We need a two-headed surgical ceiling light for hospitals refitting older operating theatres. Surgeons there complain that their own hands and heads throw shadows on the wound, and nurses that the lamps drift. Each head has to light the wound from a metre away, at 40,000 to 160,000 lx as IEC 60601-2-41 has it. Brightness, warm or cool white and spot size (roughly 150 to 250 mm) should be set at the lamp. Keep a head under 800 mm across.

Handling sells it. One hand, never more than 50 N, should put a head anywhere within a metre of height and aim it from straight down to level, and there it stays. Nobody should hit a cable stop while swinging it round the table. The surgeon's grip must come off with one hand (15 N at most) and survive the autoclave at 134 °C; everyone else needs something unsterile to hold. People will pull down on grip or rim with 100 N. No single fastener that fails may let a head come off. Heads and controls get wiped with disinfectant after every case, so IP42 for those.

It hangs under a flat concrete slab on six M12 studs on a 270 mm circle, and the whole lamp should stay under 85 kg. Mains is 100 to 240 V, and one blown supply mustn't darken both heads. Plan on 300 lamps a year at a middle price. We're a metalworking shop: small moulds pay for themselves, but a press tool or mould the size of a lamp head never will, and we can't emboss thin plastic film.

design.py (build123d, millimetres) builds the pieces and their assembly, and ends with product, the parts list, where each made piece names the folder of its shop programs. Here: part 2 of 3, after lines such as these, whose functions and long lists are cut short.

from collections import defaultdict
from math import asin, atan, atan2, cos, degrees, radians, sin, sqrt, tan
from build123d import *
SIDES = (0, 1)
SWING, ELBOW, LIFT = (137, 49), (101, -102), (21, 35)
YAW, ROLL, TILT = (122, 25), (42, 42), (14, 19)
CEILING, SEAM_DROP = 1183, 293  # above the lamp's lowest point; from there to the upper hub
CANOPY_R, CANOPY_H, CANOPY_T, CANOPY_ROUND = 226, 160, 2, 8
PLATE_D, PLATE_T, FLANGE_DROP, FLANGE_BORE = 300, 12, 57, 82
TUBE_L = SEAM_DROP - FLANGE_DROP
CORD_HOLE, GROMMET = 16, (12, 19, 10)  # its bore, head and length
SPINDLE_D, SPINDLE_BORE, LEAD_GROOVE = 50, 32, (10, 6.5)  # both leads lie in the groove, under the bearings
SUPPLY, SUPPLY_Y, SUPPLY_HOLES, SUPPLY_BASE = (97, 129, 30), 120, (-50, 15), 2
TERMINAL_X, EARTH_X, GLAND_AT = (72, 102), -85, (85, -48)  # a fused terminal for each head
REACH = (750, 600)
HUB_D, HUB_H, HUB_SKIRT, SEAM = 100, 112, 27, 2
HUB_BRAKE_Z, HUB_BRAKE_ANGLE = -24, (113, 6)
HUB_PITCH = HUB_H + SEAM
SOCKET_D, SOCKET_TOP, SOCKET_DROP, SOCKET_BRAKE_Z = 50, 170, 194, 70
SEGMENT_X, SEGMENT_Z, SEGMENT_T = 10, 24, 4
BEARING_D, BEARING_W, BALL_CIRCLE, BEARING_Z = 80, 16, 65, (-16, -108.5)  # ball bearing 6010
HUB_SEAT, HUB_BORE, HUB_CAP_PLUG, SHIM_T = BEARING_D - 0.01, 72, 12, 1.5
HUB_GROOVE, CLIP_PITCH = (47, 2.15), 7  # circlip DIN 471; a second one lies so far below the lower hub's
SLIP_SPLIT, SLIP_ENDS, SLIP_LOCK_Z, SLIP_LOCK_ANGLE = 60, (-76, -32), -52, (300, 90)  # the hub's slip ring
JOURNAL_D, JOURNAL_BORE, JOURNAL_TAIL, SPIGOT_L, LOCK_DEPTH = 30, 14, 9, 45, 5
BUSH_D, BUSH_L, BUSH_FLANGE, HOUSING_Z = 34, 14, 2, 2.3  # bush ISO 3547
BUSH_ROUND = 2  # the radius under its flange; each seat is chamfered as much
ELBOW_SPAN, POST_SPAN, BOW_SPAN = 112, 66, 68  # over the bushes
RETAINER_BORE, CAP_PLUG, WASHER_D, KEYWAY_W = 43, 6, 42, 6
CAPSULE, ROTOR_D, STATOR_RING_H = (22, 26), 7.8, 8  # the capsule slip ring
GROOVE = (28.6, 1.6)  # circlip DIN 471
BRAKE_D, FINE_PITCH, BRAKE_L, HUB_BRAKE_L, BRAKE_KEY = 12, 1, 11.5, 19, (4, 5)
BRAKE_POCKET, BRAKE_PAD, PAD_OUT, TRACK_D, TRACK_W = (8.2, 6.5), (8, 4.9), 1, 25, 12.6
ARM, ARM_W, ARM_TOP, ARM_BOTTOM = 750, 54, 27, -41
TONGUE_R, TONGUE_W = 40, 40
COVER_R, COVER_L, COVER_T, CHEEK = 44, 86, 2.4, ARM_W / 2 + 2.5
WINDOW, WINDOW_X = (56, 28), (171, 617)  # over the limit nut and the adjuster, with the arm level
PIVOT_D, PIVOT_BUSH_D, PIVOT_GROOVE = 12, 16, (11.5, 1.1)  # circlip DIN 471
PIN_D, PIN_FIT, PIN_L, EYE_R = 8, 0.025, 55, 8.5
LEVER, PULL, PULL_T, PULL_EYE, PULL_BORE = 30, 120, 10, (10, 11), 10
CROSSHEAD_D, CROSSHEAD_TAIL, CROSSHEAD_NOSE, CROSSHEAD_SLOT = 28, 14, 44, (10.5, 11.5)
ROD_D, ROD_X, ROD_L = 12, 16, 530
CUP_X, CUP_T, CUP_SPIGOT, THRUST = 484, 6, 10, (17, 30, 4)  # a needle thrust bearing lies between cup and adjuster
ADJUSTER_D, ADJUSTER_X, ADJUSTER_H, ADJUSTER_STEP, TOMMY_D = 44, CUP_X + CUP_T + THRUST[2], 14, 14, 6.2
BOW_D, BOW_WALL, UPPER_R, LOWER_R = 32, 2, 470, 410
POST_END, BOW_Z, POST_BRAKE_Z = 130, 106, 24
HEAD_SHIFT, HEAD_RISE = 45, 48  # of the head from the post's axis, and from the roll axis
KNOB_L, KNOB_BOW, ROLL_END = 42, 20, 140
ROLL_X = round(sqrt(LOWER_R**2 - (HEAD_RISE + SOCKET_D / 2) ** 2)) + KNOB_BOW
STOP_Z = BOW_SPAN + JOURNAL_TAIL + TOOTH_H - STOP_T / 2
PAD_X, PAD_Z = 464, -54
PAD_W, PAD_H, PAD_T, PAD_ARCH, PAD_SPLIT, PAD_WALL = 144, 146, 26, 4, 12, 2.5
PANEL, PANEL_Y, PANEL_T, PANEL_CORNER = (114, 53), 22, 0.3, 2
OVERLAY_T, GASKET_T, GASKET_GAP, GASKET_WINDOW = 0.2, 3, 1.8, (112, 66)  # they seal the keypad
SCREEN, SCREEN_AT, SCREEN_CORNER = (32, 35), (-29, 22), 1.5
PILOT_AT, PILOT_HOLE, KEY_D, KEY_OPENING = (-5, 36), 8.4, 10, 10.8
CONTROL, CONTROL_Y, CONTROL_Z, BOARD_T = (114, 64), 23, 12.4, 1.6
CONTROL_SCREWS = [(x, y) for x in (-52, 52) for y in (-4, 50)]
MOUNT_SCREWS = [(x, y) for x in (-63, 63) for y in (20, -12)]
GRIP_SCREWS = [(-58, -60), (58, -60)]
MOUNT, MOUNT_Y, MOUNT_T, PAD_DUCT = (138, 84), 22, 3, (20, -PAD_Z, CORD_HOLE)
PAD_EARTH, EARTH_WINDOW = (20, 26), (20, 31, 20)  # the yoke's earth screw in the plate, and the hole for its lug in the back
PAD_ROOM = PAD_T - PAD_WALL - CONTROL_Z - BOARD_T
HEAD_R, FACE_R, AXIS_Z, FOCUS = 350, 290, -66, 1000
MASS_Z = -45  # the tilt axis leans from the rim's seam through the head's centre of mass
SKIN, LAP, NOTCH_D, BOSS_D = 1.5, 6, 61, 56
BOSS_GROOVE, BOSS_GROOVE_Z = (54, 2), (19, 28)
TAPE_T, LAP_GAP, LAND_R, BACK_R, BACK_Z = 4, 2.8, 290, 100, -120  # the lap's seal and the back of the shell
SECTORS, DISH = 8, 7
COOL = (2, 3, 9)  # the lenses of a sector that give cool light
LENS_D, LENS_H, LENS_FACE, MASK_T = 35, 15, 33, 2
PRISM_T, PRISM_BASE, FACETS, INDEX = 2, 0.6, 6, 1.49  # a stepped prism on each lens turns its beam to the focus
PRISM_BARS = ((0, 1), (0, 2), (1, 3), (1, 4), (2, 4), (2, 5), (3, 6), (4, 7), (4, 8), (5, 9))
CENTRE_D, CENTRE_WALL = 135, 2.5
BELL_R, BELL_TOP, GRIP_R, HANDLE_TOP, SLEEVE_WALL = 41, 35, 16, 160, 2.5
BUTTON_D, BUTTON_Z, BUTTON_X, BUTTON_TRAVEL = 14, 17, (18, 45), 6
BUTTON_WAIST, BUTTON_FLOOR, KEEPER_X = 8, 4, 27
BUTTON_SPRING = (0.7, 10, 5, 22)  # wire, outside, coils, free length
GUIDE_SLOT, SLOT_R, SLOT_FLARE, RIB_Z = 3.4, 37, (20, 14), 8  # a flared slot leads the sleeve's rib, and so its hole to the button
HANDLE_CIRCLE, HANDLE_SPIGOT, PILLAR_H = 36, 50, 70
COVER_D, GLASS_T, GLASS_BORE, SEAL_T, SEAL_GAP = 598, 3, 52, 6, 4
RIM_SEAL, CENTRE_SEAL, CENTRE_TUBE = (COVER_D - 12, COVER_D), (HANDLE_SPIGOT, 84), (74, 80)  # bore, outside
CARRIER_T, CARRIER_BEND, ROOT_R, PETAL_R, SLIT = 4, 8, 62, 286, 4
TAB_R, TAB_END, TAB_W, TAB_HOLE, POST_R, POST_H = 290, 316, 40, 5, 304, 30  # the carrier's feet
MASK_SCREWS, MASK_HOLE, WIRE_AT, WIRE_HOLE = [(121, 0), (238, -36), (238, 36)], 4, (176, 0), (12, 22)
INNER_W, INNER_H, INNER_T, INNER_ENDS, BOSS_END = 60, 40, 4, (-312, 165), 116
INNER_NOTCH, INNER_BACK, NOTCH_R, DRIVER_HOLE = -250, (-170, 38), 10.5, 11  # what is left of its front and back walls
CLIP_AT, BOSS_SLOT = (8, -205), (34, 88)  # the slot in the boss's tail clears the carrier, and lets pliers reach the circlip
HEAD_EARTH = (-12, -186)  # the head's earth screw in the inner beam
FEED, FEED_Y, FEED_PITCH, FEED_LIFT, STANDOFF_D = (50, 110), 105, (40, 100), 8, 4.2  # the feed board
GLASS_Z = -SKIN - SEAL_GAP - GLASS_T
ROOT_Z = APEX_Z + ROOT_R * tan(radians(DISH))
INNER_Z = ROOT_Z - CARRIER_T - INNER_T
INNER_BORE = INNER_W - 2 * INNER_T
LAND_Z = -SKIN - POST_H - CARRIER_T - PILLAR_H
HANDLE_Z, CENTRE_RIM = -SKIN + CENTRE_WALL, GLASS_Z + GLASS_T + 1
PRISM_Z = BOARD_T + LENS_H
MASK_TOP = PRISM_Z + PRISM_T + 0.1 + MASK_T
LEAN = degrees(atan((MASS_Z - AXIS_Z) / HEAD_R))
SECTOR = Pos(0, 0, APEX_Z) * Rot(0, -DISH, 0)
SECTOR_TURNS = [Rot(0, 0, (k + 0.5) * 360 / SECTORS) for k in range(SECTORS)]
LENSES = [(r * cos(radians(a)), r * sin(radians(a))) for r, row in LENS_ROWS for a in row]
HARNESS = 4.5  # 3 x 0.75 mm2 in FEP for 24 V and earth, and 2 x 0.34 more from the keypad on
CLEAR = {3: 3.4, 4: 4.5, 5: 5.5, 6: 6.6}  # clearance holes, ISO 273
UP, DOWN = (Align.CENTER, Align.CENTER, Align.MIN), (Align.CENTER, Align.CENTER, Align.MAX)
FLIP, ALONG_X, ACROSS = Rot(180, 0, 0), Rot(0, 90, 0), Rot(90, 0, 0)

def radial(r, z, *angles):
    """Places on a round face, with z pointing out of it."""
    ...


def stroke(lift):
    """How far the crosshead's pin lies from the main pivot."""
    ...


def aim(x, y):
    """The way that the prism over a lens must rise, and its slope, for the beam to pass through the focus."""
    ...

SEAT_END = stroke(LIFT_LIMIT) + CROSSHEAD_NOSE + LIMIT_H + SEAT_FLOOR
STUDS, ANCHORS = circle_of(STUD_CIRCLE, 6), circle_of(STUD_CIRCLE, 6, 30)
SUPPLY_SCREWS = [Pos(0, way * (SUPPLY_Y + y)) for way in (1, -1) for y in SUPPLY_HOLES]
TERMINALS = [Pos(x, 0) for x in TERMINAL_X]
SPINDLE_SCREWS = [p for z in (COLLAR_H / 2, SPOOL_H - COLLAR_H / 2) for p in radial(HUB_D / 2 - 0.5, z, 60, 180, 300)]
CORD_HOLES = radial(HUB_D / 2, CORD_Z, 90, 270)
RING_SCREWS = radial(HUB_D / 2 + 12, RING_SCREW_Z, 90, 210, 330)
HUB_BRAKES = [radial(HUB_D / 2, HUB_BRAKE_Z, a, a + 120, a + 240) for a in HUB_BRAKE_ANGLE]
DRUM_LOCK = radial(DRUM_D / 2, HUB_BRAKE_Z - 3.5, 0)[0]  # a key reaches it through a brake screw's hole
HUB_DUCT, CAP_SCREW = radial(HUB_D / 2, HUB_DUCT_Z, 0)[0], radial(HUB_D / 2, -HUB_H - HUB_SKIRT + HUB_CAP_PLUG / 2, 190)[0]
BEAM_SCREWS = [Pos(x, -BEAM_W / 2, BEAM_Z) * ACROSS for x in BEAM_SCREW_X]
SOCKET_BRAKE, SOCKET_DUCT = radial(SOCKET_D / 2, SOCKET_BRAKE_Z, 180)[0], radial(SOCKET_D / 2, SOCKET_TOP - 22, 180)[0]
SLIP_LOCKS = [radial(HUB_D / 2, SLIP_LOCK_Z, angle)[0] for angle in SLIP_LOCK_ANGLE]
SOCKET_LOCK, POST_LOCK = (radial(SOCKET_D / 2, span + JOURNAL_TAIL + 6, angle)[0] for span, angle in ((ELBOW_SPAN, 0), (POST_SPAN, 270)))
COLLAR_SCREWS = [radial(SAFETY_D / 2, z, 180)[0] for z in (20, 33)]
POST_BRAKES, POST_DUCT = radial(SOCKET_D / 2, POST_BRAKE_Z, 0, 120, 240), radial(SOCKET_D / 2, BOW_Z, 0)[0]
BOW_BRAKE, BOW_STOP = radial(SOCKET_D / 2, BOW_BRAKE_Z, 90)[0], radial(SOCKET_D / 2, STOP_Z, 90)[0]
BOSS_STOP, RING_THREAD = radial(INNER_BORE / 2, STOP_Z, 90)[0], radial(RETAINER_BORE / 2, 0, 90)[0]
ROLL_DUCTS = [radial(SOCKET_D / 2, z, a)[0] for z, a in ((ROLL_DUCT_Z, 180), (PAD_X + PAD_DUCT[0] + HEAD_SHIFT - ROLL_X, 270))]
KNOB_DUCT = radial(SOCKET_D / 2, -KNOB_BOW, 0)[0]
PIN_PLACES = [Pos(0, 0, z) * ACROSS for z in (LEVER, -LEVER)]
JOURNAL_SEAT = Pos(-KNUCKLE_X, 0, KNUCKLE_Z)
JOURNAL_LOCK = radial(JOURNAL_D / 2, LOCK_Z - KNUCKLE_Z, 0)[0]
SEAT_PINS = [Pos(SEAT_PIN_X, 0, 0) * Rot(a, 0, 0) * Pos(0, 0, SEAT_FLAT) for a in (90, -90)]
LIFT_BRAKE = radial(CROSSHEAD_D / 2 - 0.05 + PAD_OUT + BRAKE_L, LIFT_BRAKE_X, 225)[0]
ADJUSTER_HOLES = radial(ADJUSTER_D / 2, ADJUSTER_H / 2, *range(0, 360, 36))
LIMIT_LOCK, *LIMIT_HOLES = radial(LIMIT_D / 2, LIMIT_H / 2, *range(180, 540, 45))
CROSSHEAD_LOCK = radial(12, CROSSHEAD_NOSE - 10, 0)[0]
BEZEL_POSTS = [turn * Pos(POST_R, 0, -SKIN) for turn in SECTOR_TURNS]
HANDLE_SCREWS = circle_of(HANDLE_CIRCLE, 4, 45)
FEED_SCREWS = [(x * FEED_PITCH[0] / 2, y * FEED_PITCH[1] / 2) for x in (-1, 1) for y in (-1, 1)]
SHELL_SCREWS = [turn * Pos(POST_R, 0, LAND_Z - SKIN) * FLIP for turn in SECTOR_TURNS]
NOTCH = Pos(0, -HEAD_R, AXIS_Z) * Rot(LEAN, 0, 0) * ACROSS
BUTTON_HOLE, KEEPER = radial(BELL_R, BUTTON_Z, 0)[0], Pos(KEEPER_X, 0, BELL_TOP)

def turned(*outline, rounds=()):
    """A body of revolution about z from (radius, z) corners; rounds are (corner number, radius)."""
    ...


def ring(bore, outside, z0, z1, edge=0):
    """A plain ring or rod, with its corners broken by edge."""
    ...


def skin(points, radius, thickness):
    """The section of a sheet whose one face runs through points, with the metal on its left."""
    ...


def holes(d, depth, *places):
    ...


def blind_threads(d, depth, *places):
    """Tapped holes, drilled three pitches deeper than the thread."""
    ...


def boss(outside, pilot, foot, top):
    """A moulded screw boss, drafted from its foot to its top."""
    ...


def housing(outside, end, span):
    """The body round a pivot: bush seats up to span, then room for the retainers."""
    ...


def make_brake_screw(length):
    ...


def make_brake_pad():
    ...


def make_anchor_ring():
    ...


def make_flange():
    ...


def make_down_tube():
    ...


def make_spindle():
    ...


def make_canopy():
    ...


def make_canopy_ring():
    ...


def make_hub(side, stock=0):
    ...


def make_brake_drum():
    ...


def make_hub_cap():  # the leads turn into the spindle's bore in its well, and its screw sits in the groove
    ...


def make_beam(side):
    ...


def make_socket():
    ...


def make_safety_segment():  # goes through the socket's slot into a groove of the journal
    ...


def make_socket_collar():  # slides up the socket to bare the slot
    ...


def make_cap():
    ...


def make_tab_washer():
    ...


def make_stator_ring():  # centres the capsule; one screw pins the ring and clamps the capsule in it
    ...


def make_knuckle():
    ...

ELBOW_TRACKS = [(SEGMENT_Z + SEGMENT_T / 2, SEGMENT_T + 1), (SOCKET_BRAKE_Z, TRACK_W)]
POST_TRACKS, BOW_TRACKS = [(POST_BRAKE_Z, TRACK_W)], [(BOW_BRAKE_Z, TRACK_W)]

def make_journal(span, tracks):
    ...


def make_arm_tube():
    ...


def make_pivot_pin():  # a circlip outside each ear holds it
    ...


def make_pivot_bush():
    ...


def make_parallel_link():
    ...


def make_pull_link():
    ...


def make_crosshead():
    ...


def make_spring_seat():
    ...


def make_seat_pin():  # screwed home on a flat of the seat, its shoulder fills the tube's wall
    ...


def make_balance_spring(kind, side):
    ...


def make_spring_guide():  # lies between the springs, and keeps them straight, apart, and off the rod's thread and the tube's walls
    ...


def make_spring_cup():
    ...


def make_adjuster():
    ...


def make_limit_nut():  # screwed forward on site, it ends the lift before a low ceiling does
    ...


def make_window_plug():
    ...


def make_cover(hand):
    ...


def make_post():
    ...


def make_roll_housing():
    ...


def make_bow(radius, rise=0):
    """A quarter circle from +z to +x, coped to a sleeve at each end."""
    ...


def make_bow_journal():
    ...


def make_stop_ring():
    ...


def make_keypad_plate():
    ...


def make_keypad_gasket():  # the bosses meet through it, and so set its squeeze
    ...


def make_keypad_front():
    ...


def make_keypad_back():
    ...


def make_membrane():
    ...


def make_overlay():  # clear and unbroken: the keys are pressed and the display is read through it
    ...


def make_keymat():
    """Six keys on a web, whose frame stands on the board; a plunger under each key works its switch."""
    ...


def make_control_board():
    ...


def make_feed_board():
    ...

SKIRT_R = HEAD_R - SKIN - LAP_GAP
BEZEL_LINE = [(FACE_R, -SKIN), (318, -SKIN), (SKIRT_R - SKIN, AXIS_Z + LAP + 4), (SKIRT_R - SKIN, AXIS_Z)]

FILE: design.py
SHELL_LINE = [(HEAD_R - SKIN, AXIS_Z + LAP), (HEAD_R - SKIN, LAND_Z), (LAND_R, LAND_Z), (BACK_R, BACK_Z), (0, BACK_Z)]
BEZEL_ROUND, SHELL_ROUND = 12, 36


def make_bezel():
    with BuildPart() as part:
        with BuildSketch(Plane.XZ):
            add(skin(BEZEL_LINE, BEZEL_ROUND, SKIN))
        revolve(axis=Axis.Z)
        holes(NOTCH_D, 30, NOTCH)
    return part.part


def make_rear_shell():
    with BuildPart() as part:
        with BuildSketch(Plane.XZ):
            add(skin(SHELL_LINE, SHELL_ROUND, SKIN))
        revolve(axis=Axis.Z)
        holes(NOTCH_D, 30, NOTCH)
        holes(CLEAR[5], 5, *SHELL_SCREWS)
    return part.part


def carrier_plan():
    """One eighth of the carrier, seen from the front."""
    half = radians(180 / SECTORS)
    with BuildSketch() as plan:
        Polygon((0, 0), (PETAL_R, -PETAL_R * tan(half)), (PETAL_R, -TAB_W / 2), (TAB_END, -TAB_W / 2), (TAB_END, TAB_W / 2), (PETAL_R, TAB_W / 2),
                (PETAL_R, PETAL_R * tan(half)), align=None)
        with PolarLocations(ROOT_R + HEAD_R / 2 - 4, 2, -180 / SECTORS, 720 / SECTORS):
            SlotOverall(HEAD_R, SLIT, mode=Mode.SUBTRACT)
    return plan.sketch


def make_carrier():  # eight petals, folded so that they lean toward the focus
    with BuildPart() as petal:
        with BuildSketch(Plane.XZ):
            add(skin([(TAB_END, -SKIN - POST_H), (TAB_R, -SKIN - POST_H), (ROOT_R, ROOT_Z), (0, ROOT_Z)], CARRIER_BEND, CARRIER_T))
        extrude(amount=FACE_R, both=True)
        extrude(carrier_plan(), amount=-100, dir=(0, 0, 1), mode=Mode.INTERSECT)
        holes(MASK_HOLE, 6, *[SECTOR * Pos(*at) for at in MASK_SCREWS])
        holes(TAB_HOLE, 50, (POST_R, 0))
        with BuildSketch(Plane(SECTOR)), Locations(WIRE_AT):
            SlotOverall(*WIRE_HOLE[::-1], rotation=90)
        extrude(amount=5, both=True, mode=Mode.SUBTRACT)
    with BuildPart() as part:
        with Locations(*SECTOR_TURNS):
            add(petal.part)
        holes(CLEAR[5], 100, *HANDLE_SCREWS)
    return part.part


def sector_outline(margin, inner, outer, corner):
    """A sector between two radii, kept back from its seams by margin."""
    half = atan(tan(radians(180 / SECTORS)) * cos(radians(DISH)))
    tip = margin / sin(half)
    with BuildSketch() as outline:
        Polygon((tip, 0), (tip + HEAD_R, -HEAD_R * tan(half)), (tip + HEAD_R, HEAD_R * tan(half)), align=None)
        Circle(outer, mode=Mode.INTERSECT)
        Rectangle(2 * inner, HEAD_R, mode=Mode.SUBTRACT)
        fillet(outline.vertices().filter_by(lambda v: abs(v.Y) > 1), corner)
    return outline.sketch


def make_led_board():  # with thermal vias, bedded on the carrier in thermal paste
    with BuildPart() as part:
        extrude(sector_outline(7, 74, 288, 4), amount=BOARD_T)
        holes(CLEAR[3], 2, *MASK_SCREWS)
    return part.part


def mask_body(inset=0):
    with BuildPart() as part:
        extrude(Pos(0, 0, 3) * sector_outline(2 + inset, 46 + inset, 299 - inset, 4 - inset), amount=MASK_TOP - 3 - inset, taper=1.5)
        if not inset:  # the rim that holds the cover against its seal
            with BuildSketch(Plane.XY.offset(MASK_TOP)):
                add(sector_outline(12, 46, 298.4, 1))
                Circle(296.2, mode=Mode.SUBTRACT)
            extrude(amount=6, taper=2)
            split(bisect_by=Plane(SECTOR.inverse() * Pos(0, 0, GLASS_Z)), keep=Keep.BOTTOM)
    return part.part


def make_mask():
    under = MASK_TOP - MASK_T
    with BuildPart() as part:
        add(mask_body())
        add(mask_body(MASK_T), mode=Mode.SUBTRACT)
        holes(LENS_FACE + 1.2, 30, *LENSES)
        with Locations(*MASK_SCREWS):
            add(boss(6, 2.4, under, BOARD_T))
    return part.part


def prism(slope):
    """A round, stepped wedge that rises along x."""
    pitch, r = LENS_FACE / FACETS, LENS_FACE / 2
    steps = [corner for k in range(FACETS) for corner in ((k * pitch - r, PRISM_BASE), ((k + 1) * pitch - r, PRISM_BASE + slope * pitch))]
    with BuildPart() as part:
        with BuildSketch(Plane.XZ):
            Polygon((-r, 0), *steps, (r, 0), align=None)
        extrude(amount=r, both=True)
        Cylinder(r - 0.05, 10, mode=Mode.INTERSECT)
    return part.part


def make_prism_plate():  # lies on the ten lenses of a sector, and holds each down by its rim
    seat = LENS_D / 2 + 0.4
    with BuildPart() as part:
        with BuildSketch():
            with Locations(*LENSES):
                Circle(seat + 1.5)
            for a, b in PRISM_BARS:
                SlotCenterPoint((Vector(LENSES[a]) + Vector(LENSES[b])) / 2, LENSES[b], 10)
        extrude(amount=PRISM_T)
        with Locations(*LENSES):
            add(turned((seat + 0.1, 0), (seat + 1.4, 0), (seat + 1.3, -2.5), (seat + 0.2, -2.5)))
        for at in LENSES:
            turn, slope = aim(*at)
            add(Pos(*at, PRISM_T) * Rot(0, 0, turn) * prism(slope))
    return part.part


def make_glass():
    return ring(GLASS_BORE, COVER_D, 0, GLASS_T)


def make_seal(size):
    return ring(*size, 0, SEAL_T)


def make_centre_tube():
    return ring(*CENTRE_TUBE, ROOT_Z, GLASS_Z)


def make_centre_ring():
    bore, well, r, floor, top, t = HANDLE_SPIGOT / 2 + 0.2, BELL_R + 5, CENTRE_D / 2, -SKIN, 8, CENTRE_WALL
    return turned((bore, floor), (well + t, floor), (well + t + 0.4, top - t), (r - t - 0.4, top - t), (r - t, CENTRE_RIM), (r, CENTRE_RIM), (r - 0.5, top),
                  (well + 0.4, top), (well, HANDLE_Z), (bore, HANDLE_Z),
                  rounds=[(1, 2), (2, 1), (3, 1), (6, 3), (7, 2)])

def make_inner_beam():  # a box, whose side walls are welded along the side bearing
    (low, high), middle = INNER_ENDS, INNER_Z + INNER_T - INNER_H / 2
    with BuildPart() as part:
        with BuildSketch(Plane.XZ.offset(-high)), Locations((0, middle)):
            Rectangle(INNER_W, INNER_H)
            Rectangle(INNER_BORE, INNER_H - 2 * INNER_T, mode=Mode.SUBTRACT)
        extrude(amount=high - low)
        for end, floor, way in ((low, INNER_NOTCH, 1), (low, INNER_BACK[0], -1), (high, INNER_BACK[1], -1)):
            with BuildSketch(Plane.XY.offset(middle)), Locations((0, end)):
                RectangleRounded(INNER_BORE, 2 * abs(floor - end), NOTCH_R)
            extrude(amount=way * INNER_H, mode=Mode.SUBTRACT)
        holes(CLEAR[5], 200, *HANDLE_SCREWS)
        holes(DRIVER_HOLE, INNER_T + 1, *[Pos(0, 0, middle - INNER_H / 2) * p for p in HANDLE_SCREWS])
        holes(STANDOFF_D, 100, *[(x, y + FEED_Y) for x, y in FEED_SCREWS])
        holes(3, 100, CLIP_AT, HEAD_EARTH)
    return part.part


def make_side_bearing():
    r, tail = BOSS_D / 2, INNER_BORE / 2 - 0.1
    with BuildPart() as part:
        add(housing([(SOCKET_D / 2 - 1, HOUSING_Z), (SOCKET_D / 2, HOUSING_Z + 1), (SOCKET_D / 2, 9), (r, 16), (r, STOP_Z - 8), (tail, STOP_Z - 6),
                     (tail, BOSS_END - 0.5), (tail - 0.5, BOSS_END)], BOSS_END, BOW_SPAN))
        for z in BOSS_GROOVE_Z:
            add(ring(BOSS_GROOVE[0], BOSS_D + 1, z, z + BOSS_GROOVE[1]), mode=Mode.SUBTRACT)
        holes(BRAKE_D, 10, BOW_BRAKE)
        holes(CLEAR[5], 10, BOSS_STOP)
        with Locations((0, 0, BOSS_SLOT[1])):
            Box(BOSS_SLOT[0], BOSS_D, BOSS_END, align=(Align.CENTER, Align.MAX, Align.MIN), mode=Mode.SUBTRACT)
    return part.part


def handle_outline(grow, foot, top):
    """The bell and grip of the handle, so much outside the post."""
    return [(BELL_R + grow, foot), (BELL_R - 1.5 + grow, BELL_TOP + grow), (GRIP_R + grow, BELL_TOP + grow), (GRIP_R + grow - (top - BELL_TOP) / 40, top),
            (0, top)]


def guide_slot():
    """Half the width of the post's slot at each height, from its round end to past its mouth."""
    (start, mouth), half = SLOT_FLARE, GUIDE_SLOT / 2
    return [(half, RIB_Z - 1), (half, start), (mouth / 2, BELL_TOP + 1)]


def make_handle_post():
    spigot = HANDLE_SPIGOT / 2
    with BuildPart() as part:
        add(turned((0, ROOT_Z), (spigot - 0.5, ROOT_Z), (spigot, ROOT_Z + 0.5), (spigot, HANDLE_Z), *handle_outline(0, HANDLE_Z, 100),
                   rounds=[(5, 8), (6, 2), (7, 2)]))
        blind_threads(5, 12, *[Pos(0, 0, ROOT_Z) * p for p in HANDLE_SCREWS])
        holes(BUTTON_D, BELL_R - BUTTON_FLOOR, BUTTON_HOLE)
        holes(4, BELL_TOP - BUTTON_Z, KEEPER)
        with BuildSketch(Plane.YZ.offset(-SLOT_R)):
            Polygon(*guide_slot(), *[(-y, z) for y, z in guide_slot()[::-1]], align=None)
            with Locations((0, RIB_Z - 1)):
                Circle(GUIDE_SLOT / 2)
        extrude(amount=-10, mode=Mode.SUBTRACT)
    return part.part


def sleeve_body():
    return turned((0, HANDLE_Z + 1), *handle_outline(0.3 + SLEEVE_WALL, HANDLE_Z + 1, HANDLE_TOP), rounds=[(2, 10.8), (3, 2), (4, 7)])


def sleeve_hollow():
    mouth, inner = HANDLE_Z + 1, handle_outline(0.3, HANDLE_Z + 2.8, HANDLE_TOP - SLEEVE_WALL)
    with BuildPart() as part:
        add(turned((0, mouth), (BELL_R + 2.1, mouth), *inner, rounds=[(3, 8.3), (4, 4.5), (5, 4.5)]))
        with BuildSketch(Plane.XY.offset(BELL_TOP + 1)), Locations((-SLOT_R - 5.3, 0)):  # the rib
            Rectangle(10, GUIDE_SLOT - 0.1)
        extrude(amount=BELL_TOP + 1 - RIB_Z, dir=(0, 0, -1), taper=0.6, mode=Mode.SUBTRACT)
    return part.part


def make_sleeve():
    with BuildPart() as part:
        add(sleeve_body())
        add(sleeve_hollow(), mode=Mode.SUBTRACT)
        holes(BUTTON_D + 0.5, 8, BUTTON_HOLE)
    return part.part


def make_button():
    r, (tail, tip), waist = BUTTON_D / 2 - 0.1, BUTTON_X, KEEPER_X - 2
    return turned((0, tail), (r - 0.5, tail), (r, tail + 0.5), (r, waist), (BUTTON_WAIST / 2, waist), (BUTTON_WAIST / 2, waist + 4 + BUTTON_TRAVEL),
                  (r, waist + 4 + BUTTON_TRAVEL), (r, tip - 2.5), (r - 2.5, tip), (0, tip))


def make_button_spring():
    wire, outside, coils, free = BUTTON_SPRING
    return ring(outside - 2 * wire, outside, 0, BUTTON_X[0] - BUTTON_FLOOR)


# Bought parts, by their outsides
def make_screw(d, length, head_d=0, head_h=0):
    """A screw with a round head above z = 0, a countersunk one below it, or none."""
    r, top = d / 2, max(head_h, 0)
    head = [(r, 0), (head_d / 2, 0), (head_d / 2, head_h / 3), (head_d / 4, head_h)] if head_h > 0 else [(r, head_h), (head_d / 2, 0)] if head_h else [(r, 0)]
    with BuildPart() as part:
        add(turned((0, -length), (r - 0.5, -length), (r, 0.5 - length), *head, (0, top)))
        with BuildSketch(Plane.XY.offset(top)):
            RegularPolygon(0.3 * d, 6)
        extrude(amount=-0.4 * d, mode=Mode.SUBTRACT)
    return part.part


def make_hexagon(flats, height, bore):
    with BuildPart() as part:
        with BuildSketch():
            RegularPolygon(flats / 2, 6, major_radius=False)
            Circle(bore / 2, mode=Mode.SUBTRACT)
        extrude(amount=height)
    return part.part


def make_pillar():
    with BuildPart() as part:
        add(make_hexagon(7, PILLAR_H, 4))
        add(ring(0, 4, -10, PILLAR_H - 12))
    return part.part


def make_lap_seal():
    with BuildPart() as part:
        add(ring(2 * SKIRT_R, 2 * (SKIRT_R + TAPE_T), AXIS_Z, AXIS_Z + LAP))
        holes(BOSS_D + 2 * TAPE_T, 30, NOTCH)
    return part.part


def make_grommet():
    bore, head, length = GROMMET
    body = CORD_HOLE / 2 + 0.15
    return turned((bore / 2, 1.5), (head / 2, 1.5), (head / 2, 0), (body, 0), (body, 1 - length), (body - 0.8, -length), (bore / 2, -length))


def make_cable_clip():
    with BuildPart() as part:
        with Locations((0, 0, 1)):
            Box(14, 8, 2)
        with Locations(Pos(-CLIP_AT[0], 0, 1.5 + HARNESS / 2) * ACROSS):
            Cylinder(1.5 + HARNESS / 2, 8)
            Hole(HARNESS / 2, 8)
        holes(CLEAR[3], 3, (0, 0))
    return part.part


def make_bush():
    r, body = JOURNAL_D / 2, BUSH_D / 2 + 0.03
    return turned((r, BUSH_L), (body - 0.5, BUSH_L), (body, BUSH_L - 1), (body, 0), (21, 0), (21, -BUSH_FLANGE), (r + 0.8, -BUSH_FLANGE),
                  (r, 0.8 - BUSH_FLANGE), rounds=[(3, BUSH_ROUND)])


def make_circlip(groove, outside, thickness):
    with BuildPart() as part:
        add(ring(groove, outside, 0, thickness))
        Box(outside, 3, 10, align=(Align.MIN, Align.CENTER, Align.CENTER), mode=Mode.SUBTRACT)
    return part.part


def make_bearing_ring(bore, outside, balls):  # the balls are one ring with the outer race, and run in the inner one's groove
    with BuildPart() as part:
        add(ring(bore, outside, 0, BEARING_W, 1))
        with Locations((0, 0, BEARING_W / 2)):
            Torus(BALL_CIRCLE / 2, 4, mode=balls)
    return part.part


def make_hub_slip_ring(bore, outside, hole):
    with BuildPart() as part:
        add(ring(bore, outside, *SLIP_ENDS))
        holes(hole, 12, *radial(outside / 2, SLIP_LOCK_Z, 0))
    return part.part


def make_capsule():
    r, top = CAPSULE[0] / 2, 1 + CAPSULE[1]
    return turned((ROTOR_D / 2, 1), (r, 1), (r, top), (0, top), (0, 10), (ROTOR_D / 2, 10))


def make_lens():  # its foot centres it on the LED
    r = LENS_D / 2
    return turned((2.6, 0), (8, 0), (r, LENS_H - 1.5), (r, LENS_H), (0, LENS_H), (0, 6), (2.6, 6))


def make_disc_springs():  # three pairs in series, drawn at their free height, 0.4 more than their room
    a, b = 2.1, 4
    return turned((b, 3), (b, 2.2), (a + 0.3, 2), (b, 1.8), (b, 0.2), (a, 0), (a, 0.8), (b - 0.3, 1), (a, 1.2), (a, 2.8))


def make_supply():
    with BuildPart() as part:
        Box(*SUPPLY, align=DOWN)
        holes(CLEAR[4], 6, *[(0, y) for y in SUPPLY_HOLES])
        holes(11, SUPPLY[2] - SUPPLY_BASE, *[(0, y, -SUPPLY[2]) for y in SUPPLY_HOLES])
    return part.part


def make_terminal():
    with BuildPart() as part:
        Box(24, 44, 18, align=DOWN)
        holes(CLEAR[4], 18, (0, 0))
    return part.part


def make_lug(d):
    with BuildPart() as part:
        add(ring(d + 0.3, 2 * d, -0.8, 0))
        with Locations((0, -d - 5)):
            Box(d, 11, 0.8, align=DOWN)
    return part.part


def make_gland():
    with BuildPart() as part:
        add(make_hexagon(19, 3.5, 8))
        add(turned((4, -8), (8, -8), (8, 0), (7.6, 3.5), (7.6, 5.5), (10.6, 5.5), (10.6, 19), (7.6, 25), (4, 25)))
    return part.part


def make_display():
    return Box(SCREEN[0] + 5, SCREEN[1] + 5, PAD_ROOM - 0.3, align=UP)


def make_pilot_lamp():
    return turned((0, 0), (4.5, 0), (4.5, 2), (4, 2), (4, 11.5), (0, 11.5), rounds=[(4, 3)])


def frames(side):
    lift, slant = LIFT[side], degrees(asin(LEVER * cos(radians(LIFT[side])) / PULL))
    spindle = Pos(0, 0, CEILING - SEAM_DROP - SEAM - side * HUB_PITCH)
    swivel = spindle * Rot(0, 0, SWING[side])
    socket = swivel * Pos(REACH[side], 0, -SOCKET_DROP)
    elbow = socket * Rot(0, 0, ELBOW[side]) * JOURNAL_SEAT.inverse()
    arm = elbow * Rot(0, -lift, 0)
    wrist = arm * Pos(ARM, 0, 0) * Rot(0, lift + 180, 0)
    rod = arm * Pos(stroke(lift), 0, 0)
    yoke = wrist * JOURNAL_SEAT * Rot(0, 180, 0) * Rot(0, 0, YAW[side])
    gimbal = yoke * Pos(-HEAD_SHIFT, 0, -BOW_Z - UPPER_R)
    roll = Pos(ROLL_X, 0, 0) * ALONG_X
    bow = gimbal * Rot(ROLL[side], 0, 0) * Pos(0, 0, HEAD_RISE)
    tilt = Pos(0, 0, KNOB_BOW - LOWER_R)
    head = bow * Rot(0, 0, TILT[side]) * ACROSS * Rot(-LEAN, 0, 0) * Pos(0, 0, -MASS_Z)
    return {"mount": ("frame", Pos(0, 0, CEILING - SEAM_DROP)), "spindle": ("frame", spindle), "swivel": ("swivel", swivel), "socket": ("swivel", socket),
            "elbow": ("elbow", elbow), "elbow journal": ("elbow", elbow * JOURNAL_SEAT), "arm": ("arm", arm), "rod": ("rod", rod),
            "link": ("link", elbow * Pos(0, 0, -LEVER) * Rot(0, -lift, 0)), "pull": ("pull", rod * Rot(0, slant, 0) * Pos(-PULL, 0, 0)),
            "wrist": ("wrist", wrist), "post journal": ("wrist", wrist * JOURNAL_SEAT), "yoke": ("yoke", yoke), "post": ("yoke", yoke * FLIP),
            "roll": ("yoke", gimbal * roll),
            "keypad": ("yoke", gimbal * Pos(PAD_X + HEAD_SHIFT, -SOCKET_D / 2 - MOUNT_T, PAD_Z) * ACROSS),
            "bow": ("bow", bow), "roll journal": ("bow", gimbal * Rot(ROLL[side], 0, 0) * roll), "tilt journal": ("bow", bow * tilt),
            "tilt": ("head", bow * Rot(0, 0, TILT[side]) * tilt), "head": ("head", head), "button": ("button", head * Pos(0, 0, BUTTON_Z) * ALONG_X),
            "sleeve": ("sleeve", head)}


FRAMES = [frames(side) for side in SIDES]
PIVOTS = [("socket", "elbow journal", ELBOW_SPAN), ("post", "post journal", POST_SPAN), ("roll", "roll journal", BOW_SPAN), ("tilt", "tilt journal", BOW_SPAN)]
COPIES, BODIES = defaultdict(list), defaultdict(list)


def fit(name, piece, *seats, sides=SIDES):
    """Copies of a piece on each side, noted by name and body. A seat is a frame's name, and then places in that frame."""
    for side in sides:
        for seat, after in zip(seats, (*seats[1:], "")):
            if isinstance(seat, str):
                body, frame = FRAMES[side][seat]
            if not isinstance(seat, str) or isinstance(after, str):
                copy, place = f"{name}-{len(COPIES[name]) + 1}", frame if isinstance(seat, str) else frame * seat
                COPIES[name].append((side, copy, place))
                BODIES[body if body == "frame" else on(body, side)].append(copy)
                yield place * piece


def on(name, side):
    return f"{('left', 'right')[side]} {name}"


if __name__ == "__main__":
    LEFT, RIGHT = dict(sides=[0]), dict(sides=[1])
    flange, lens = Pos(0, 0, TUBE_L), make_lens()
    sectors = [turn * SECTOR for turn in SECTOR_TURNS]
    faces = [Rot(-90 * way, 0, 0) for way in (1, -1)]
    ends = [Pos(), Pos(ARM, 0, 0) * Rot(0, 0, 180)]
    cheeks = [Rot(-90 * way, 0, 0) * Pos(0, 0, TONGUE_W / 2) for way in (1, -1)]
    slip_turn = [Rot(0, 0, angle) for angle in SLIP_LOCK_ANGLE]
    drum_turn = [Rot(0, 0, SWING[s] + HUB_BRAKE_ANGLE[s]) for s in SIDES]
    sunk = lambda place, depth: place * Pos(0, 0, -depth)
    centred = lambda lock: sunk(lock, SOCKET_D / 2) * ALONG_X.inverse()
    inside = lambda duct: sunk(duct, SOCKET_D / 2 - sqrt(RETAINER_BORE**2 - GROMMET[1] ** 2) / 2) * FLIP
    ducts = [("socket", SOCKET_DUCT), ("post", POST_DUCT), *(("roll", duct) for duct in ROLL_DUCTS), ("roll journal", KNOB_DUCT), ("tilt journal", KNOB_DUCT)]
    ends_out = ("socket", Pos(0, 0, SOCKET_TOP), "post", Pos(0, 0, POST_END), "roll", Pos(0, 0, ROLL_END),
                "roll journal", Pos(0, 0, -KNOB_L) * FLIP, "tilt journal", Pos(0, 0, -KNOB_L) * FLIP)
    tails = lambda pick: [s for pivot in PIVOTS[:2] for s in (pivot[pick], Pos(0, 0, pivot[2] + JOURNAL_TAIL))]
    brakes = [("socket", SOCKET_BRAKE), *(("post", place) for place in POST_BRAKES), ("roll", BOW_BRAKE), ("tilt", BOW_BRAKE), ("arm", ALONG_X * LIFT_BRAKE)]
    noses = [[*((frame, sunk(place, BRAKE_L)) for frame, place in brakes), *(("swivel", sunk(place, HUB_BRAKE_L)) for place in HUB_BRAKES[s])] for s in SIDES]
    in_brakes = lambda name, piece, pick=slice(None), z=0: [c for s in SIDES for frame, nose in noses[s][pick]
                                                            for c in fit(name, piece, frame, nose * Pos(0, 0, z), sides=[s])]
    bonds = lambda place: ("keypad", Pos(*PAD_EARTH) * FLIP * place, "head", Pos(*HEAD_EARTH, INNER_Z) * place)
    lenses = lambda spot, cool: [s * Pos(*at, BOARD_T) for s in sectors[spot::2] for k, at in enumerate(LENSES) if (k in COOL) == cool]
    assembly = Compound(children=[
        *fit("Anchor ring", make_anchor_ring(), "mount", Pos(0, 0, SEAM_DROP - PLATE_T), **LEFT),  # Anchor ring
        *fit("Stud", ring(0, 12, -80, 0, 0.6), "mount", *[Pos(0, 0, SEAM_DROP) * p for p in STUDS], **LEFT),  # Stud
        *fit("Stud washer", ring(13, 24, 0, 2.5), "mount", *[flange * Pos(0, 0, z) * p for z in (PLATE_T, -2.5) for p in STUDS], **LEFT),  # Stud washer
        *fit("Stud nut", make_hexagon(18, 10.8, 12), "mount", *[flange * Pos(0, 0, z) * p for z in (FLANGE_DROP - PLATE_T - 10.8, PLATE_T + 2.5, -13.3) for p in STUDS], **LEFT),  # Stud nut
        *fit("Flange", make_flange(), "mount", flange, **LEFT),  # Flange
        *fit("Down tube", make_down_tube(), "mount", **LEFT),  # Down tube
        *fit("Power supply", make_supply(), "mount", *[flange * Rot(0, 0, a) * Pos(0, SUPPLY_Y) for a in (0, 180)], **LEFT),  # Power supply
        *fit("Supply screw", make_screw(4, 10, 8, 3.1), "mount", *[flange * Pos(0, 0, -SUPPLY_BASE) * p * FLIP for p in SUPPLY_SCREWS], **LEFT),  # Supply screw
        *fit("Mains terminal", make_terminal(), "mount", *[flange * p for p in TERMINALS], **LEFT),  # Mains terminal
        *fit("Terminal screw", make_screw(4, 30, 8, 3.1), "mount", *[flange * p * Pos(0, 0, -18) * FLIP for p in TERMINALS], **LEFT),  # Terminal screw
        *fit("Earth lock washer", ring(4.3, 8, -1, 0), "mount", flange * Pos(EARTH_X, 0), **LEFT),  # Earth lock washer
        *fit("Earth lug", make_lug(4), "mount", flange * Pos(EARTH_X, 0, -1), **LEFT),  # Earth lug
        *fit("Earth screw", make_screw(4, 10, 8, 3.1), "mount", flange * Pos(EARTH_X, 0, -1.8) * FLIP, **LEFT),  # Earth screw
        *fit("Mains gland", make_gland(), "mount", flange * Pos(*GLAND_AT, PLATE_T), **LEFT),  # Mains gland
        *fit("Spindle", make_spindle(), "mount", **LEFT),  # Spindle
        *fit("Spindle screw", make_screw(6, 16, 13.4, -3.7), "mount", *SPINDLE_SCREWS, **LEFT),  # Spindle screw
        *fit("Canopy", make_canopy(), "mount", Pos(0, 0, SEAM_DROP - CANOPY_H) * FLIP, **LEFT),  # Canopy
        *fit("Canopy ring", make_canopy_ring(), "mount", Pos(0, 0, SEAM_DROP - CANOPY_H - CANOPY_T), **LEFT),  # Canopy ring
        *fit("Ring screw", make_screw(5, 12), "mount", *[Pos(0, 0, SEAM_DROP - CANOPY_H - CANOPY_T) * p for p in RING_SCREWS], **LEFT),  # Ring screw
        *fit("Upper hub", make_hub(0), "swivel", **LEFT),  # Upper hub
        *fit("Lower hub", make_hub(1), "swivel", **RIGHT),  # Lower hub
        *fit("Hub cap", make_hub_cap(), "swivel", Pos(0, 0, -HUB_H - HUB_SKIRT), **RIGHT),  # Hub cap
        *fit("Cap screw", make_screw(5, 12), "swivel", CAP_SCREW, **RIGHT),  # Cap screw

        *fit("Bearing inner ring", make_bearing_ring(SPINDLE_D, BALL_CIRCLE, Mode.SUBTRACT), "spindle", *[Pos(0, 0, z) for z in BEARING_Z]),  # Bearing inner ring
        *fit("Bearing outer ring", make_bearing_ring(BALL_CIRCLE, BEARING_D, Mode.ADD), "swivel", *[Pos(0, 0, z) for z in BEARING_Z]),  # Bearing outer ring
        *fit("Hub washer", ring(SPINDLE_D, 62, 0, SHIM_T), "spindle", Pos(), Pos(0, 0, BEARING_Z[1] - SHIM_T)),  # Hub washer
        *[c for s in SIDES for c in fit("Hub circlip", make_circlip(HUB_GROOVE[0], 57, 2), "spindle", *[Pos(0, 0, -HUB_H - k * CLIP_PITCH) for k in range(s + 1)], sides=[s])],  # Hub circlip
        *[c for s in SIDES for c in fit("Hub slip ring core", make_hub_slip_ring(SPINDLE_D + 0.1, SLIP_SPLIT, 4), "spindle", Rot(0, 0, SWING[s]) * slip_turn[s], sides=[s])],  # Hub slip ring core
        *[c for s in SIDES for c in fit("Core screw", make_screw(4, 4), "spindle", Rot(0, 0, SWING[s]) * sunk(SLIP_LOCKS[s], (HUB_D - SLIP_SPLIT) / 2 + 1), sides=[s])],  # Core screw
        *[c for s in SIDES for c in fit("Hub slip ring case", make_hub_slip_ring(SLIP_SPLIT, HUB_BORE - 0.2, 4.2), "swivel", slip_turn[s], sides=[s])],  # Hub slip ring case
        *[c for s in SIDES for c in fit("Case screw", make_screw(6, 12), "swivel", sunk(SLIP_LOCKS[s], 2.1), sides=[s])],  # Case screw
        *[c for s in SIDES for c in fit("Brake drum", make_brake_drum(), "spindle", drum_turn[s], sides=[s])],  # Brake drum
        *[c for s in SIDES for c in fit("Drum screw", make_screw(4, 4), "spindle", drum_turn[s] * sunk(DRUM_LOCK, 1), sides=[s])],  # Drum screw
        *in_brakes("Hub brake screw", make_brake_screw(HUB_BRAKE_L), slice(7, 10)),  # Hub brake screw
        *fit("Upper beam", make_beam(0), "swivel", **LEFT),  # Upper beam
        *fit("Lower beam", make_beam(1), "swivel", **RIGHT),  # Lower beam
        *fit("Beam screw", make_screw(4, 8, 7.6, 2.2), "swivel", *BEAM_SCREWS),  # Beam screw
        *fit("Socket", make_socket(), "socket"),  # Socket
        *fit("Socket collar", make_socket_collar(), "socket"),  # Socket collar
        *fit("Safety segment", make_safety_segment(), "socket", Pos(0, 0, SEGMENT_Z)),  # Safety segment
        *fit("Collar screw", make_screw(4, 8, 7.6, 2.2), "socket", *COLLAR_SCREWS),  # Collar screw
        *fit("Bush", make_bush(), *[s for h, j, span in PIVOTS for s in (h, Pos(0, 0, HOUSING_Z), Pos(0, 0, span) * FLIP)]),  # Bush
        *fit("Tab washer", make_tab_washer(), *[s for h, j, span in PIVOTS for s in (j, Pos(0, 0, span + BUSH_FLANGE))]),  # Tab washer
        *fit("Circlip", make_circlip(GROOVE[0], 36, SHIM_T), *[s for h, j, span in PIVOTS for s in (j, Pos(0, 0, span + BUSH_FLANGE + SHIM_T))]),  # Circlip
        *fit("Slip ring rotor", ring(0, ROTOR_D, -8, 10), *tails(1)),  # Slip ring rotor
        *fit("Rotor sleeve", ring(ROTOR_D - 0.8, JOURNAL_BORE + 1, -8, 0), *tails(1)),  # Rotor sleeve
        *fit("Slip ring stator", make_capsule(), *tails(0)),  # Slip ring stator
        *fit("Stator ring", make_stator_ring(), "socket", centred(SOCKET_LOCK), "post", centred(POST_LOCK)),  # Stator ring
        *fit("Stator screw", make_screw(3, 14), "socket", SOCKET_LOCK, "post", POST_LOCK),  # Stator screw
        *in_brakes("Brake screw", make_brake_screw(BRAKE_L), slice(6)),  # Brake screw
        *in_brakes("Brake pad", make_brake_pad()),  # Brake pad
        *in_brakes("Brake spring", make_disc_springs(), z=BRAKE_PAD[1] - PAD_OUT - 0.2),  # Brake spring
        *fit("Stop ring", make_stop_ring(), "roll", Pos(0, 0, STOP_Z), "tilt", Pos(0, 0, STOP_Z)),  # Stop ring
        *fit("Stop screw", make_screw(5, 12, 9.5, 2.75), "roll", BOW_STOP, "tilt", sunk(BOSS_STOP, 0.1)),  # Stop screw
        *fit("Cap", make_cap(), *ends_out),  # Cap
        *fit("Grommet", make_grommet(), *[s for frame, duct in ducts for s in (frame, inside(duct))]),  # Grommet
        *fit("Tube grommet", make_grommet(), "mount", *CORD_HOLES, **LEFT),  # Tube grommet
        *fit("Knuckle", make_knuckle(), "elbow", "wrist"),  # Knuckle
        *fit("Elbow journal", make_journal(ELBOW_SPAN, ELBOW_TRACKS), "elbow journal"),  # Elbow journal
        *fit("Post journal", make_journal(POST_SPAN, POST_TRACKS), "post journal"),  # Post journal
        *fit("Journal screw", make_screw(6, 25), "elbow journal", sunk(JOURNAL_LOCK, LOCK_DEPTH - 25), "post journal", sunk(JOURNAL_LOCK, LOCK_DEPTH - 25)),  # Journal screw
        *fit("Pivot bush", make_pivot_bush(), "elbow", *cheeks, "wrist", *cheeks),  # Pivot bush
        *fit("Arm tube", make_arm_tube(), "arm"),  # Arm tube
        *fit("Pivot pin", make_pivot_pin(), "arm", *[end * ACROSS for end in ends]),  # Pivot pin
        *fit("Pivot circlip", make_circlip(PIVOT_GROOVE[0], 16, 1), "arm", *[end * face * Pos(0, 0, ARM_W / 2 + 0.15) for end in ends for face in faces]),  # Pivot circlip
        *fit("Window plug", make_window_plug(), "arm", *[Pos(x, 0, ARM_TOP) for x in WINDOW_X]),  # Window plug
        *fit("Right cover", make_cover(1), "arm", *[end * ACROSS for end in ends]),  # Right cover
        *fit("Left cover", make_cover(-1), "arm", *[end * ACROSS * FLIP for end in ends]),  # Left cover
        *fit("Cover screw", make_screw(3, 10, 6.7, -1.85), "arm", *[end * face * Pos(0, 0, CHEEK + COVER_T) for end in ends for face in faces]),  # Cover screw
        *fit("Parallel link", make_parallel_link(), "link"),  # Parallel link
        *fit("Link pin", ring(0, PIN_D, -PIN_L / 2, PIN_L / 2, 0.8), "elbow", PIN_PLACES[1], "wrist", PIN_PLACES[0]),  # Link pin
        *fit("Pull pin", ring(0, PIN_D, -TONGUE_W / 2, TONGUE_W / 2, 0.8), "elbow", PIN_PLACES[0]),  # Pull pin
        *fit("Pull link", make_pull_link(), "pull", ACROSS),  # Pull link
        *fit("Link bush", ring(PIN_D + 0.03, PULL_BORE + 0.05, -PULL_T / 2, PULL_T / 2, 0.3), "pull", ACROSS, Pos(PULL, 0, 0) * ACROSS),  # Link bush
        *fit("Crosshead", make_crosshead(), "rod", ALONG_X),  # Crosshead
        *fit("Crosshead pin", ring(0, PIN_D, 0, 26, 0.8), "rod", ACROSS * Pos(0, 0, -13)),  # Crosshead pin
        *fit("Spring rod", ring(0, ROD_D, -ROD_L, 0, 0.6), "rod", ALONG_X * Pos(0, 0, ROD_X + ROD_L)),  # Spring rod
        *fit("Spring guide", make_spring_guide(), "rod", ALONG_X * Pos(0, 0, CUP_X)),  # Spring guide
        *fit("Spring cup", make_spring_cup(), "rod", ALONG_X * Pos(0, 0, CUP_X)),  # Spring cup
        *fit("Thrust bearing", ring(*THRUST[:2], 0, THRUST[2]), "rod", ALONG_X * Pos(0, 0, CUP_X + CUP_T)),  # Thrust bearing
        *fit("End nut", make_hexagon(18, 6, ROD_D), "rod", *[ALONG_X * Pos(0, 0, ROD_X + ROD_L - z) for z in (14, 8)]),  # End nut
        *fit("Adjuster", make_adjuster(), "rod", ALONG_X * Pos(0, 0, ADJUSTER_X)),  # Adjuster
        *fit("Limit nut", make_limit_nut(), "rod", ALONG_X * Pos(0, 0, CROSSHEAD_NOSE)),  # Limit nut
        *fit("Rod screw", make_screw(5, 6), "rod", ALONG_X * CROSSHEAD_LOCK, ALONG_X * Pos(0, 0, CROSSHEAD_NOSE) * sunk(LIMIT_LOCK, 1), ALONG_X * Pos(0, 0, ADJUSTER_X) * sunk(ADJUSTER_HOLES[5], 10)),  # Rod screw
        *fit("Spring seat", make_spring_seat(), "arm", ALONG_X),  # Spring seat
        *in_brakes("Lift brake screw", make_brake_screw(BRAKE_L), slice(6, 7)),  # Lift brake screw
        *fit("Seat pin", make_seat_pin(), "arm", *SEAT_PINS),  # Seat pin
        *fit("Left outer spring", make_balance_spring("outer", 0), "arm", ALONG_X * Pos(0, 0, SEAT_END), **LEFT),  # Left outer spring
        *fit("Left inner spring", make_balance_spring("inner", 0), "arm", ALONG_X * Pos(0, 0, SEAT_END), **LEFT),  # Left inner spring
        *fit("Right outer spring", make_balance_spring("outer", 1), "arm", ALONG_X * Pos(0, 0, SEAT_END), **RIGHT),  # Right outer spring
        *fit("Right inner spring", make_balance_spring("inner", 1), "arm", ALONG_X * Pos(0, 0, SEAT_END), **RIGHT),  # Right inner spring
        *fit("Post", make_post(), "post"),  # Post
        *fit("Upper bow", make_bow(UPPER_R), "yoke", Pos(0, 0, -BOW_Z - UPPER_R)),  # Upper bow
        *fit("Roll housing", make_roll_housing(), "roll"),  # Roll housing
        *fit("Lower bow", make_bow(LOWER_R, HEAD_RISE), "bow", FLIP),  # Lower bow
        *fit("Bow journal", make_bow_journal(), "roll journal", "tilt journal"),  # Bow journal
        *fit("Keypad plate", make_keypad_plate(), "keypad"),  # Keypad plate
        *fit("Keypad back", make_keypad_back(), "keypad"),  # Keypad back
        *fit("Keypad front", make_keypad_front(), "keypad"),  # Keypad front
        *fit("Keypad screw", make_screw(3.5, 22, 7, 2.6), "keypad", *[Pos(*at, z) * FLIP for z, some in ((-MOUNT_T, MOUNT_SCREWS), (0, GRIP_SCREWS)) for at in some]),  # Keypad screw
        *fit("Membrane", make_membrane(), "keypad", Pos(0, 0, PAD_T - OVERLAY_T - PANEL_T)),  # Membrane
        *fit("Overlay", make_overlay(), "keypad", Pos(0, 0, PAD_T - OVERLAY_T)),  # Overlay
        *fit("Keypad gasket", make_keypad_gasket(), "keypad", Pos(0, 0, PAD_SPLIT - (GASKET_GAP + GASKET_T) / 2)),  # Keypad gasket
        *fit("Keymat", make_keymat(), "keypad", Pos(0, 0, CONTROL_Z + BOARD_T)),  # Keymat
        *fit("Control board", make_control_board(), "keypad", Pos(0, 0, CONTROL_Z)),  # Control board
        *fit("Control screw", make_screw(2.9, 9.5, 5.5, 2.4), "keypad", *[Pos(*at, CONTROL_Z) * FLIP for at in CONTROL_SCREWS]),  # Control screw
        *fit("Display", make_display(), "keypad", Pos(*SCREEN_AT, CONTROL_Z + BOARD_T)),  # Display
        *fit("Pilot lamp", make_pilot_lamp(), "keypad", Pos(*PILOT_AT, CONTROL_Z + BOARD_T)),  # Pilot lamp
        *fit("Side bearing", make_side_bearing(), "tilt"),  # Side bearing
        *fit("Inner beam", make_inner_beam(), "head"),  # Inner beam
        *fit("Carrier", make_carrier(), "head"),  # Carrier
        *fit("LED board", make_led_board(), "head", *sectors),  # LED board
        *fit("Warm lens", lens, "head", *lenses(0, False)),  # Warm lens
        *fit("Cool lens", lens, "head", *lenses(0, True)),  # Cool lens
        *fit("Warm spot lens", lens, "head", *lenses(1, False)),  # Warm spot lens
        *fit("Cool spot lens", lens, "head", *lenses(1, True)),  # Cool spot lens
        *fit("Prism plate", make_prism_plate(), "head", *[s * Pos(0, 0, PRISM_Z) for s in sectors]),  # Prism plate
        *fit("Mask", make_mask(), "head", *sectors),  # Mask
        *fit("Mask screw", make_screw(2.9, 13, 5.5, 2.4), "head", *[s * Pos(*at, -CARRIER_T) * FLIP for s in sectors for at in MASK_SCREWS]),  # Mask screw
        *fit("Bezel", make_bezel(), "head"),  # Bezel
        *fit("Bezel post", ring(4, 8, 0, POST_H), "head", *[p * FLIP for p in BEZEL_POSTS]),  # Bezel post
        *fit("Pillar", make_pillar(), "head", *[p * FLIP * Pos(0, 0, POST_H + CARRIER_T) for p in BEZEL_POSTS]),  # Pillar
        *fit("Rim seal", make_seal(RIM_SEAL), "head", Pos(0, 0, -SKIN - (SEAL_GAP + SEAL_T) / 2)),  # Rim seal
        *fit("Front cover", make_glass(), "head", Pos(0, 0, GLASS_Z)),  # Front cover
        *fit("Centre seal", make_seal(CENTRE_SEAL), "head", Pos(0, 0, GLASS_Z + GLASS_T)),  # Centre seal
        *fit("Centre tube", make_centre_tube(), "head"),  # Centre tube
        *fit("Centre ring", make_centre_ring(), "head"),  # Centre ring
        *fit("Handle post", make_handle_post(), "head"),  # Handle post
        *fit("Button", make_button(), "button"),  # Button
        *fit("Button spring", make_button_spring(), "head", Pos(BUTTON_FLOOR, 0, BUTTON_Z) * ALONG_X),  # Button spring
        *fit("Keeper screw", make_screw(4, 12), "head", KEEPER * Pos(0, 0, -1.5)),  # Keeper screw
        *fit("Sleeve", make_sleeve(), "sleeve"),  # Sleeve
        *fit("Handle screw", make_screw(5, 16, 9.5, 2.75), "head", *[Pos(0, 0, INNER_Z) * p * FLIP for p in HANDLE_SCREWS]),  # Handle screw
        *fit("Cable clip", make_cable_clip(), "head", Pos(*CLIP_AT, INNER_Z) * FLIP),  # Cable clip
        *fit("Clip screw", make_screw(3, 6, 5.6, 2.4), "head", Pos(*CLIP_AT, INNER_Z - 2) * FLIP),  # Clip screw
        *fit("Bonding washer", ring(3.2, 6, -1, 0), *bonds(Pos())),  # Bonding washer
        *fit("Bonding lug", make_lug(3), *bonds(Pos(0, 0, -1))),  # Bonding lug
        *fit("Bonding screw", make_screw(3, 6, 5.6, 2.4), *bonds(Pos(0, 0, -1.8) * FLIP)),  # Bonding screw
        *fit("Board standoff", ring(3, STANDOFF_D, 0, FEED_LIFT + INNER_T), "head", *[Pos(x, y + FEED_Y, INNER_Z + INNER_T) * FLIP for x, y in FEED_SCREWS]),  # Board standoff
        *fit("Feed board", make_feed_board(), "head", Pos(0, FEED_Y, INNER_Z - FEED_LIFT) * FLIP),  # Feed board
        *fit("Board screw", make_screw(3, 6, 5.6, 2.4), "head", *[Pos(x, y + FEED_Y, INNER_Z - FEED_LIFT - BOARD_T) * FLIP for x, y in FEED_SCREWS]),  # Board screw
        *fit("Rear shell", make_rear_shell(), "head"),  # Rear shell

        *fit("Shell screw", make_screw(4, 8, 7.6, 2.2), "head", *SHELL_SCREWS),  # Shell screw

        *fit("Lap seal", make_lap_seal(), "head"),  # Lap seal
        *fit("Boss seal", ring(BOSS_D, BOSS_D + 2 * TAPE_T, 41, 58), "tilt"),  # Boss seal
    ])

    def of(name, side=0):
        return [copy for s, copy, place in COPIES[name] if s == side]

    def spot(frame, side, *at):
        return list((FRAMES[side][frame][1] * Pos(*at)).position)

    def way(place, *along):
        return list((place * Pos(*along)).position - place.position)

    def put(name, side, along=(0, 0, 1), travel=30, pick=slice(None), **more):
        """A step for each copy; it comes from that way in its own coordinates."""
        return [{"put": [copy], "from": way(place, *along), "travel": travel, **more} for s, copy, place in [c for c in COPIES[name] if c[0] == side][pick]]

    def bring(copies, frame, side, along, travel):
        return [{"put": copies, "from": way(FRAMES[side][frame][1], *along), "travel": travel}]

    def group(name, side, steps, frame, along, travel):
        return [{"group": on(name, side), "steps": steps}, *bring(["@" + on(name, side)], frame, side, along, travel)]

    def joint(name, side, base, moves, frame, at, axis, kind="hinge", **more):
        return {"name": on(name, side), "type": kind, "on": base if base == "frame" else on(base, side), "moves": on(moves, side), "at": spot(frame, side, *at),
                "axis": way(FRAMES[side][frame][1], *axis), **more}

    def cable(d, colour, side, *route):
        """A cable through points; a frame's name stands before the points in it."""
        points = []
        for item in route:
            if isinstance(item, str):
                frame, body = item, FRAMES[side][item][0]
            else:
                points.append((body if body == "frame" else on(body, side), Vector(spot(frame, side, *item))))
        legs = [(q - p).normalized() for (a, p), (b, q) in zip(points, points[1:])]
        return {"d": d, "finish": f"{colour} plastic",
                "through": [[b, list(p), list((u + v).normalized())] for (b, p), u, v in zip(points, legs[:1] + legs, legs + legs[-1:])]}

    X, Y, Z, BACK, BELOW, O = (1, 0, 0), (0, 1, 0), (0, 0, 1), (-1, 0, 0), (0, 0, -1), (0, 0, 0)
    joins = [["Down tube-1", "Flange-1", "weld"], ["Canopy-1", "Canopy ring-1", "rests"]]  # the bezel posts are stud welds, all others TIG fillets
    joints, stops, loops, springs, cables = [], [], [], [], []
    order = [{"put": ["Anchor ring-1"]}, *put("Stud", 0, BELOW, 15), *put("Stud nut", 0, BELOW, 75, slice(12)), *put("Stud washer", 0, BELOW, 45, slice(6)),
             {"group": "ceiling seat", "steps": [{"put": ["Flange-1"]}, *put("Down tube", 0, BELOW), *put("Power supply", 0, BELOW), *put("Supply screw", 0, Z, 45),
                                                 *put("Mains terminal", 0, BELOW), *put("Terminal screw", 0, Z, 35), *put("Earth lock washer", 0, BELOW),
                                                 *put("Earth lug", 0, BELOW), *put("Earth screw", 0), *put("Mains gland", 0)]},
             {"put": ["@ceiling seat"], "from": BELOW, "travel": 60}, *put("Stud washer", 0, BELOW, 30, slice(6, 12)),
             *put("Stud nut", 0, BELOW, 30, slice(12, 18)),
             *put("Tube grommet", 0, Z, 12), *put("Spindle", 0, BELOW, 120), *put("Spindle screw", 0),
             *put("Canopy", 0, Z, 545), *put("Canopy ring", 0, BELOW, 390), *put("Ring screw", 0)]
    wires = TUBE_L - 10
    inner, outer = TERMINAL_X
